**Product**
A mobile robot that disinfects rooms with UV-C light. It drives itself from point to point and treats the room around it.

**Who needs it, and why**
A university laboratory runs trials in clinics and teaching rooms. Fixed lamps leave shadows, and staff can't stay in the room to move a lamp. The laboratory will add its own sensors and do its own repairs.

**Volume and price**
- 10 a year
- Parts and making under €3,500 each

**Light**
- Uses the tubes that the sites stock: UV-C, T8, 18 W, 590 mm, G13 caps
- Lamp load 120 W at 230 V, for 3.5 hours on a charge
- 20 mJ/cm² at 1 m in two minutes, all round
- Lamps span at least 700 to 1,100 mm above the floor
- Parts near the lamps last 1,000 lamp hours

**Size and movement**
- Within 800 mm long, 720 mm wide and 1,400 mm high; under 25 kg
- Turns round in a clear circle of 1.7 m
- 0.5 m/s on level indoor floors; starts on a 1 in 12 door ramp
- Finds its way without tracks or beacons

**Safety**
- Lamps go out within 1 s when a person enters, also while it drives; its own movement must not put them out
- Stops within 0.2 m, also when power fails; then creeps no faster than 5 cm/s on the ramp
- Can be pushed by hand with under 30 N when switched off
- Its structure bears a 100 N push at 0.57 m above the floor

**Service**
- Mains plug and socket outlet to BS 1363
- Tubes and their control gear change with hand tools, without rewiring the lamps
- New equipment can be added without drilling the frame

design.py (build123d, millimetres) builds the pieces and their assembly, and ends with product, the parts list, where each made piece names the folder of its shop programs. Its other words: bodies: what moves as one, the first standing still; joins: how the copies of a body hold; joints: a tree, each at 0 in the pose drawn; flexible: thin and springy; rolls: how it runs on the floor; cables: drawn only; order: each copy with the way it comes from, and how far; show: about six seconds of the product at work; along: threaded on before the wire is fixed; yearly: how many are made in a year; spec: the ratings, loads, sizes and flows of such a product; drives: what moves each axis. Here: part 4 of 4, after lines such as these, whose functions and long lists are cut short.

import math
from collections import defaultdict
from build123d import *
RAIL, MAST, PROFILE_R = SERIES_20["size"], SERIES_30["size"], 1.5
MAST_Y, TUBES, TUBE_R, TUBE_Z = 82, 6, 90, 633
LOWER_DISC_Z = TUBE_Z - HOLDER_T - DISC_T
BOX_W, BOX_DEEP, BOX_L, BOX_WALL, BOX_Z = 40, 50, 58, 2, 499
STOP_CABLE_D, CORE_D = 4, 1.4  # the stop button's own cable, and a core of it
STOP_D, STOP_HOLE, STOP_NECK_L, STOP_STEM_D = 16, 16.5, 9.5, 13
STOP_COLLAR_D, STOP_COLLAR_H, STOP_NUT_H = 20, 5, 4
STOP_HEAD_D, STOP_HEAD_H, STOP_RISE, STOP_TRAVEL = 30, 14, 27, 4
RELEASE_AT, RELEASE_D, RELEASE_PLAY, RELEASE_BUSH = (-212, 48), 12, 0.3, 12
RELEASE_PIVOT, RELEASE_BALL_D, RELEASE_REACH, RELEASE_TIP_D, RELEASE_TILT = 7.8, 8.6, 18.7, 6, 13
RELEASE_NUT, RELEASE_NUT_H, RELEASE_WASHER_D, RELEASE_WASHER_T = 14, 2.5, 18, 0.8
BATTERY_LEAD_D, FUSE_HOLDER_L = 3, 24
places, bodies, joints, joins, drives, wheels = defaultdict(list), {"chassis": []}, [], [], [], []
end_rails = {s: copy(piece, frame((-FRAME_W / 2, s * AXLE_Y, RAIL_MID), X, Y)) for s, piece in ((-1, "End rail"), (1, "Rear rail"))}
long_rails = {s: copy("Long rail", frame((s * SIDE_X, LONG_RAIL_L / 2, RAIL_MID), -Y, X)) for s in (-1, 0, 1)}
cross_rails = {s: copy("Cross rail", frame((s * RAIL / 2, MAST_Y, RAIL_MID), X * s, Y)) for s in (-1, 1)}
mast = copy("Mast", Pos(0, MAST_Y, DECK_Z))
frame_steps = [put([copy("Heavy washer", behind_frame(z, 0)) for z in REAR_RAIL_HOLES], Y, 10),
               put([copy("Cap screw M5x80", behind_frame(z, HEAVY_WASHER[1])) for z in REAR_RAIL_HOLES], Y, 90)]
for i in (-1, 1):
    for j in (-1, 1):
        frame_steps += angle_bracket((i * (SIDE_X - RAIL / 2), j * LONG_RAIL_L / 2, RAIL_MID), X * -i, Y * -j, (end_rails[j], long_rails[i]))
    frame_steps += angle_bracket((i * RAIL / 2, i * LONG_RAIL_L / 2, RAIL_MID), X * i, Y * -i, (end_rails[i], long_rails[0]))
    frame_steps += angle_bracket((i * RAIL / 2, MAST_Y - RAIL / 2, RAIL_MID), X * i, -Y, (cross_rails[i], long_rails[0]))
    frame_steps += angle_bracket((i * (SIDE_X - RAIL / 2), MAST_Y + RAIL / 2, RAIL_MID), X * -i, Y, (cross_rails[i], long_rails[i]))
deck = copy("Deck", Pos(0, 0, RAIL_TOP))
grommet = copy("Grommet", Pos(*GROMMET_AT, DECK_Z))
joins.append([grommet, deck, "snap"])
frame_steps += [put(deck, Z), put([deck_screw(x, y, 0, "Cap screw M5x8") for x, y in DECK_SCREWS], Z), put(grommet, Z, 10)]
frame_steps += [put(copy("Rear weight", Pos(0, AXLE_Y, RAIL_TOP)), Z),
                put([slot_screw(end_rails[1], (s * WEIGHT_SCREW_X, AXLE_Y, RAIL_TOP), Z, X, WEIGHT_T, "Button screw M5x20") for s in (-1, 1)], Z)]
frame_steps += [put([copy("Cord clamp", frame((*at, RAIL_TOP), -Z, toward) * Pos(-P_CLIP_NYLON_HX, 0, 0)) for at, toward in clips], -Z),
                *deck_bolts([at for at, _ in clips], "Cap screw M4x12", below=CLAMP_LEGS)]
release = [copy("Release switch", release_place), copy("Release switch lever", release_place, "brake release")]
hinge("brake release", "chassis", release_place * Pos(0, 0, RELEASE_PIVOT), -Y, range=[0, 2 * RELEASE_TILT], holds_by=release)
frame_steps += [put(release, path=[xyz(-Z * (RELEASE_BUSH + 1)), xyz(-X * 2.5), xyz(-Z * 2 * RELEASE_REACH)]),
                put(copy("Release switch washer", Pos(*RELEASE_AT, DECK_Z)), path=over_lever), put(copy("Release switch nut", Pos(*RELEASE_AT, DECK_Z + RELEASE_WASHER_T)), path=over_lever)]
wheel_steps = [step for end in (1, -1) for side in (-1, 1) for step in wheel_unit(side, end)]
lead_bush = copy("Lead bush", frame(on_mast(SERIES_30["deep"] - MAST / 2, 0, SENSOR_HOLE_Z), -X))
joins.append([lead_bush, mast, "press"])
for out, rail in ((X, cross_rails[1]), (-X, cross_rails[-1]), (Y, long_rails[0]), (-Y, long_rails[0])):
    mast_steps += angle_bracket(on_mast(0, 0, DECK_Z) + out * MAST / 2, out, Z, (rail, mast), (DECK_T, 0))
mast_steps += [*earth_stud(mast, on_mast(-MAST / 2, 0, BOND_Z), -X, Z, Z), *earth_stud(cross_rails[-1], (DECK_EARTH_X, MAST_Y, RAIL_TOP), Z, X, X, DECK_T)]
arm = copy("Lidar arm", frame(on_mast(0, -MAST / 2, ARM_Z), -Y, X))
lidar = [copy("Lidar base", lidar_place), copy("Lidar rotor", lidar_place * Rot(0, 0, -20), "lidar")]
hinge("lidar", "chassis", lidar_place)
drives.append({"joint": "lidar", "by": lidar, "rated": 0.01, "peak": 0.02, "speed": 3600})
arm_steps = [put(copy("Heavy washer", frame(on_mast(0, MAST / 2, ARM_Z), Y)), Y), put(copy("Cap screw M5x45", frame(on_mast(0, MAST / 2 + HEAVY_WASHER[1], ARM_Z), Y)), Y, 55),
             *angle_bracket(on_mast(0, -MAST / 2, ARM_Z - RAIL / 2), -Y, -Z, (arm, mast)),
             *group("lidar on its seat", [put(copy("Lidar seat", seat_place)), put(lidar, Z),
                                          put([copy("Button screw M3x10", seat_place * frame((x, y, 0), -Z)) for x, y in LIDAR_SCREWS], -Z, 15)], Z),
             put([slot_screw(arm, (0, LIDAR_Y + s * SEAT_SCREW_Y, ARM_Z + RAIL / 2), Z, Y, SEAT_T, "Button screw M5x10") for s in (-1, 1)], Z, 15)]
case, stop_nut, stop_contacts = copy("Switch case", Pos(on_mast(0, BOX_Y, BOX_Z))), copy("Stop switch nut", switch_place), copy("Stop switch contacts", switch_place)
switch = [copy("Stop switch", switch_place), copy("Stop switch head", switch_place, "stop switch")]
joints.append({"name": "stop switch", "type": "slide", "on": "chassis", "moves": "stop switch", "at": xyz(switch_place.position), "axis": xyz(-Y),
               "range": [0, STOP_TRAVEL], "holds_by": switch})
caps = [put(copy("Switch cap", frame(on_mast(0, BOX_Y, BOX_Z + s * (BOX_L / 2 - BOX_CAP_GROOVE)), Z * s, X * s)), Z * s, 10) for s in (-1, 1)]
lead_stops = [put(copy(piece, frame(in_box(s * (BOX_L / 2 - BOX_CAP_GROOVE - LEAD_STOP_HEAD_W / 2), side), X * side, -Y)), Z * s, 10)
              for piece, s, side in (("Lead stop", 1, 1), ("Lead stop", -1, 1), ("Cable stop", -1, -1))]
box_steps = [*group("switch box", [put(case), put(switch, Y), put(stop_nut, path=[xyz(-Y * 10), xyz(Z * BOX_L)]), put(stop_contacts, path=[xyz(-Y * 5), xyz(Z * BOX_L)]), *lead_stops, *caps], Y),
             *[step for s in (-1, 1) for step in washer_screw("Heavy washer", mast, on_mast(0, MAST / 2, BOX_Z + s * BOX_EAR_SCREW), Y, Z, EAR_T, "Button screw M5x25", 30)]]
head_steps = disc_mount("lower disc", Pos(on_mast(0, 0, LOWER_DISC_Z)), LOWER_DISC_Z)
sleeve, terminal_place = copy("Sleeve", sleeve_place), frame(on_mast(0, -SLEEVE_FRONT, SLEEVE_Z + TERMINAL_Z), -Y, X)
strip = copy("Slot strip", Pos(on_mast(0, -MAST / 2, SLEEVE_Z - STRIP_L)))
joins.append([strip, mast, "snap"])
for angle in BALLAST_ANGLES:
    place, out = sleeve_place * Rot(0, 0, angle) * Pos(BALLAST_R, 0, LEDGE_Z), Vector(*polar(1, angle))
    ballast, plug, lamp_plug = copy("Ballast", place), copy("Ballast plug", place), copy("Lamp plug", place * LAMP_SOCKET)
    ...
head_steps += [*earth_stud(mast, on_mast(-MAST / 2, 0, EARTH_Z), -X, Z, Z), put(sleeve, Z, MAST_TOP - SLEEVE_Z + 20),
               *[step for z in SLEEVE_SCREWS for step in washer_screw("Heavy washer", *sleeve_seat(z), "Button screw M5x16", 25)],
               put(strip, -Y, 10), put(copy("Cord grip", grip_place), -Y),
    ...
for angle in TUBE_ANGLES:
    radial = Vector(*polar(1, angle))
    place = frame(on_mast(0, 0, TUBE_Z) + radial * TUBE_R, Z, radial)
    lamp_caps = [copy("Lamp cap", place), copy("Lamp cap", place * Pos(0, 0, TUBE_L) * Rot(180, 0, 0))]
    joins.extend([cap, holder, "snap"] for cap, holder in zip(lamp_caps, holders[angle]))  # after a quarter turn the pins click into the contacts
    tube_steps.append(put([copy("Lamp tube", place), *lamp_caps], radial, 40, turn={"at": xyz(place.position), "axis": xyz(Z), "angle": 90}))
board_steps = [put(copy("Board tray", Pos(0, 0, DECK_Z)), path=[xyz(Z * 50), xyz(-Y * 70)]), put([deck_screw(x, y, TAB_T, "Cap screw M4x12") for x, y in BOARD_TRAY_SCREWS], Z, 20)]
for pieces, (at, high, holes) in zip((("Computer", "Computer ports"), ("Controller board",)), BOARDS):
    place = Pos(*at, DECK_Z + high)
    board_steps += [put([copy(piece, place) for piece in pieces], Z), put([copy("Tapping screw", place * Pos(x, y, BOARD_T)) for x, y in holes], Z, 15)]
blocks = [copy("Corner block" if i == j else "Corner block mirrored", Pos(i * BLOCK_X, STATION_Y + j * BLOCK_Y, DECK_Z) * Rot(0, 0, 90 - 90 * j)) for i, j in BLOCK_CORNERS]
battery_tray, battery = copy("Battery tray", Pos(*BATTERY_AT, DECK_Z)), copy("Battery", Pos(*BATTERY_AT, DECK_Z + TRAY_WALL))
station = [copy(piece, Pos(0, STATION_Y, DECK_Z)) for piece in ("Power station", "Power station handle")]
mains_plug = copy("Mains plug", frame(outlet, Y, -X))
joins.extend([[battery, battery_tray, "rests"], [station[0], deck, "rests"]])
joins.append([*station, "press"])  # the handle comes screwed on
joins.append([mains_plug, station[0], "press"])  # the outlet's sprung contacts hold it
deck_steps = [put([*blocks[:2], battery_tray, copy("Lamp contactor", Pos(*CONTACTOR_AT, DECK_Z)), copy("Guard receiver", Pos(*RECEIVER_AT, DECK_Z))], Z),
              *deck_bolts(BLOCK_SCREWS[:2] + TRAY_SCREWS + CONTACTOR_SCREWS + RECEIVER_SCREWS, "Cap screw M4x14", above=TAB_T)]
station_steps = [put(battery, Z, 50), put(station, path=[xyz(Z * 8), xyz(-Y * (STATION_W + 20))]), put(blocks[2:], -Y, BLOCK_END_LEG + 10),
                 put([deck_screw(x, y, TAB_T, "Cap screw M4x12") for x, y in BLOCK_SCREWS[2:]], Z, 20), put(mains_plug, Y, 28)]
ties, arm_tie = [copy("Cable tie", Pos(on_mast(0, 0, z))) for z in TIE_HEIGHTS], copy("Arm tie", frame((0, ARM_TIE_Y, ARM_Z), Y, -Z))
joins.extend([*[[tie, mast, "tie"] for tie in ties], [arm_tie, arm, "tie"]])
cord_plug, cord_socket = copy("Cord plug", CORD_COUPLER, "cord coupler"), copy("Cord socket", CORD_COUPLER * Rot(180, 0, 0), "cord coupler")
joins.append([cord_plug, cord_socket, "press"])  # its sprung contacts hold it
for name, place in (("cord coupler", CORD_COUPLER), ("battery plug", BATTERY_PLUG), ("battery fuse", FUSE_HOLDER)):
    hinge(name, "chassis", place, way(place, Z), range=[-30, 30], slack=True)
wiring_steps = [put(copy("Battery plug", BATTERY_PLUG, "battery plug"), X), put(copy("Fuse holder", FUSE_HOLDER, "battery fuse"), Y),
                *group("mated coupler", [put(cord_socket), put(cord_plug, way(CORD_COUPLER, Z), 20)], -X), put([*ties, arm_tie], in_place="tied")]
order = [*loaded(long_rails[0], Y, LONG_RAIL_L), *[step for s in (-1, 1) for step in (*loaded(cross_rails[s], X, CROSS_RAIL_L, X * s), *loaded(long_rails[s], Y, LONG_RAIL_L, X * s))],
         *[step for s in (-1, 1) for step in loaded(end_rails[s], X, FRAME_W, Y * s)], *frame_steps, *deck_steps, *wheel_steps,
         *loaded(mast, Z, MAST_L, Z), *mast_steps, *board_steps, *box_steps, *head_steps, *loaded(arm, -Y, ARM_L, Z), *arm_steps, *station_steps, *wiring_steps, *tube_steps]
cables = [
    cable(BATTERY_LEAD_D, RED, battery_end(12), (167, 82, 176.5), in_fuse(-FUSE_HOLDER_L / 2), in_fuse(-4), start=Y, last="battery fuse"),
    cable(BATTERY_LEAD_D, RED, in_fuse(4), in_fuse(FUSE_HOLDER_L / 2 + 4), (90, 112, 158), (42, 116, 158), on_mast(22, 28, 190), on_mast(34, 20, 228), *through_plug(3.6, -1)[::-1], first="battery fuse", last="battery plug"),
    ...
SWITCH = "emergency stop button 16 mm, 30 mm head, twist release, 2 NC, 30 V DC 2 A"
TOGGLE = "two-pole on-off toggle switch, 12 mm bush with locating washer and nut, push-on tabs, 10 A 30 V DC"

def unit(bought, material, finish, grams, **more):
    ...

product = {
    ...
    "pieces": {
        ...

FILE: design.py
        "Stop switch nut": unit(SWITCH, "pa6", "grey plastic", 1.5, threads=[{"male": False, "d": STOP_D, "pitch": 1, "from": [0, 0, -BOX_WALL - STOP_NUT_H], "to": [0, 0, -BOX_WALL]}]),
        "Stop switch contacts": unit(SWITCH, "pa6", "grey plastic", 5),
        "Release switch": unit(TOGGLE, "brass and thermoset plastic", "black plastic", 22.6, threads=[{"male": True, "d": RELEASE_D, "pitch": 1, "from": [0, 0, 0.5], "to": [0, 0, RELEASE_BUSH]}]),
        "Release switch lever": unit(TOGGLE, "brass", "chrome", 5.5),
        "Release switch washer": unit(TOGGLE, "steel", "zinc steel", 0.9),
        "Release switch nut": unit(TOGGLE, "brass", "nickel", 1.2, threads=[{"male": False, "d": RELEASE_D, "pitch": 1, "from": [0, 0, 0], "to": [0, 0, RELEASE_NUT_H]}]),
        "Earth lug": unit("crimp ring terminal M5, 10 across, 0.5-1.5 mm2", "copper, tinned", "tin", 0.7),
        "Grommet": unit("nylon snap-in cable grommet for a 20 mm hole, 3 mm panel", "pa66", "black plastic", 1, flexible=True),
        "Lead bush": unit("nylon press-in cable grommet for a 6 mm hole, bore 4.8", "pa66", "black plastic", 0.1),
        "Cord clamp": unit("nylon P-clip 6 mm, 10 wide, M4, black", "pa6", "black plastic", 0.6, flexible=True),
        "Cable tie": unit("cable tie 3.6 x 200, nylon, 180 N", "pa66", "black plastic", 1, flexible=True),
        "Arm tie": unit("cable tie 3.6 x 140, nylon, 180 N", "pa66", "black plastic", 0.7, flexible=True),
        **{name: unit(f"nylon cable tie 2.5 x 100, closed on a {d} mm lead and cut flush", "pa66", "black plastic", 0.2) for name, d in (("Lead stop", BATTERY_LEAD_D), ("Cable stop", STOP_CABLE_D))},
    },
    "bodies": bodies,
    "joins": joins,
    "joints": joints,
    "drives": drives,
    "rolls": {"along": [0, -1, 0], "wheels": wheels},
    "cables": cables,
    "order": order,
    "show": [{"light": True, "move": {"lidar": 720}, "seconds": 0.5, "steady": True}, {"move": {"roll": 600, "lidar": 2520}, "seconds": 2},
             {"move": {"lidar": 3600}, "seconds": 1, "steady": True}, {"move": {"roll": 0, "lidar": 5400}, "seconds": 2},
             {"move": {"stop switch": STOP_TRAVEL}, "seconds": 0.3}, {"light": False, "move": {"brake release": 2 * RELEASE_TILT}, "seconds": 0.4}],
    "spec": {"grams": 22000,
             "size": [715, 650, 1255], "volts": 230, "watts": 120, "run_hours": 3.5,
             "loads": [{"on": mast, "newtons": 100, "way": [0, -1, 0], "at": [0, MAST_Y + MAST / 2, LOWER_DISC_Z - 50]},  # a hand that pushes it along
                       *[{"joint": drive["joint"], "newton_metres": drive["peak"]} for drive in drives[:2]]]},
}
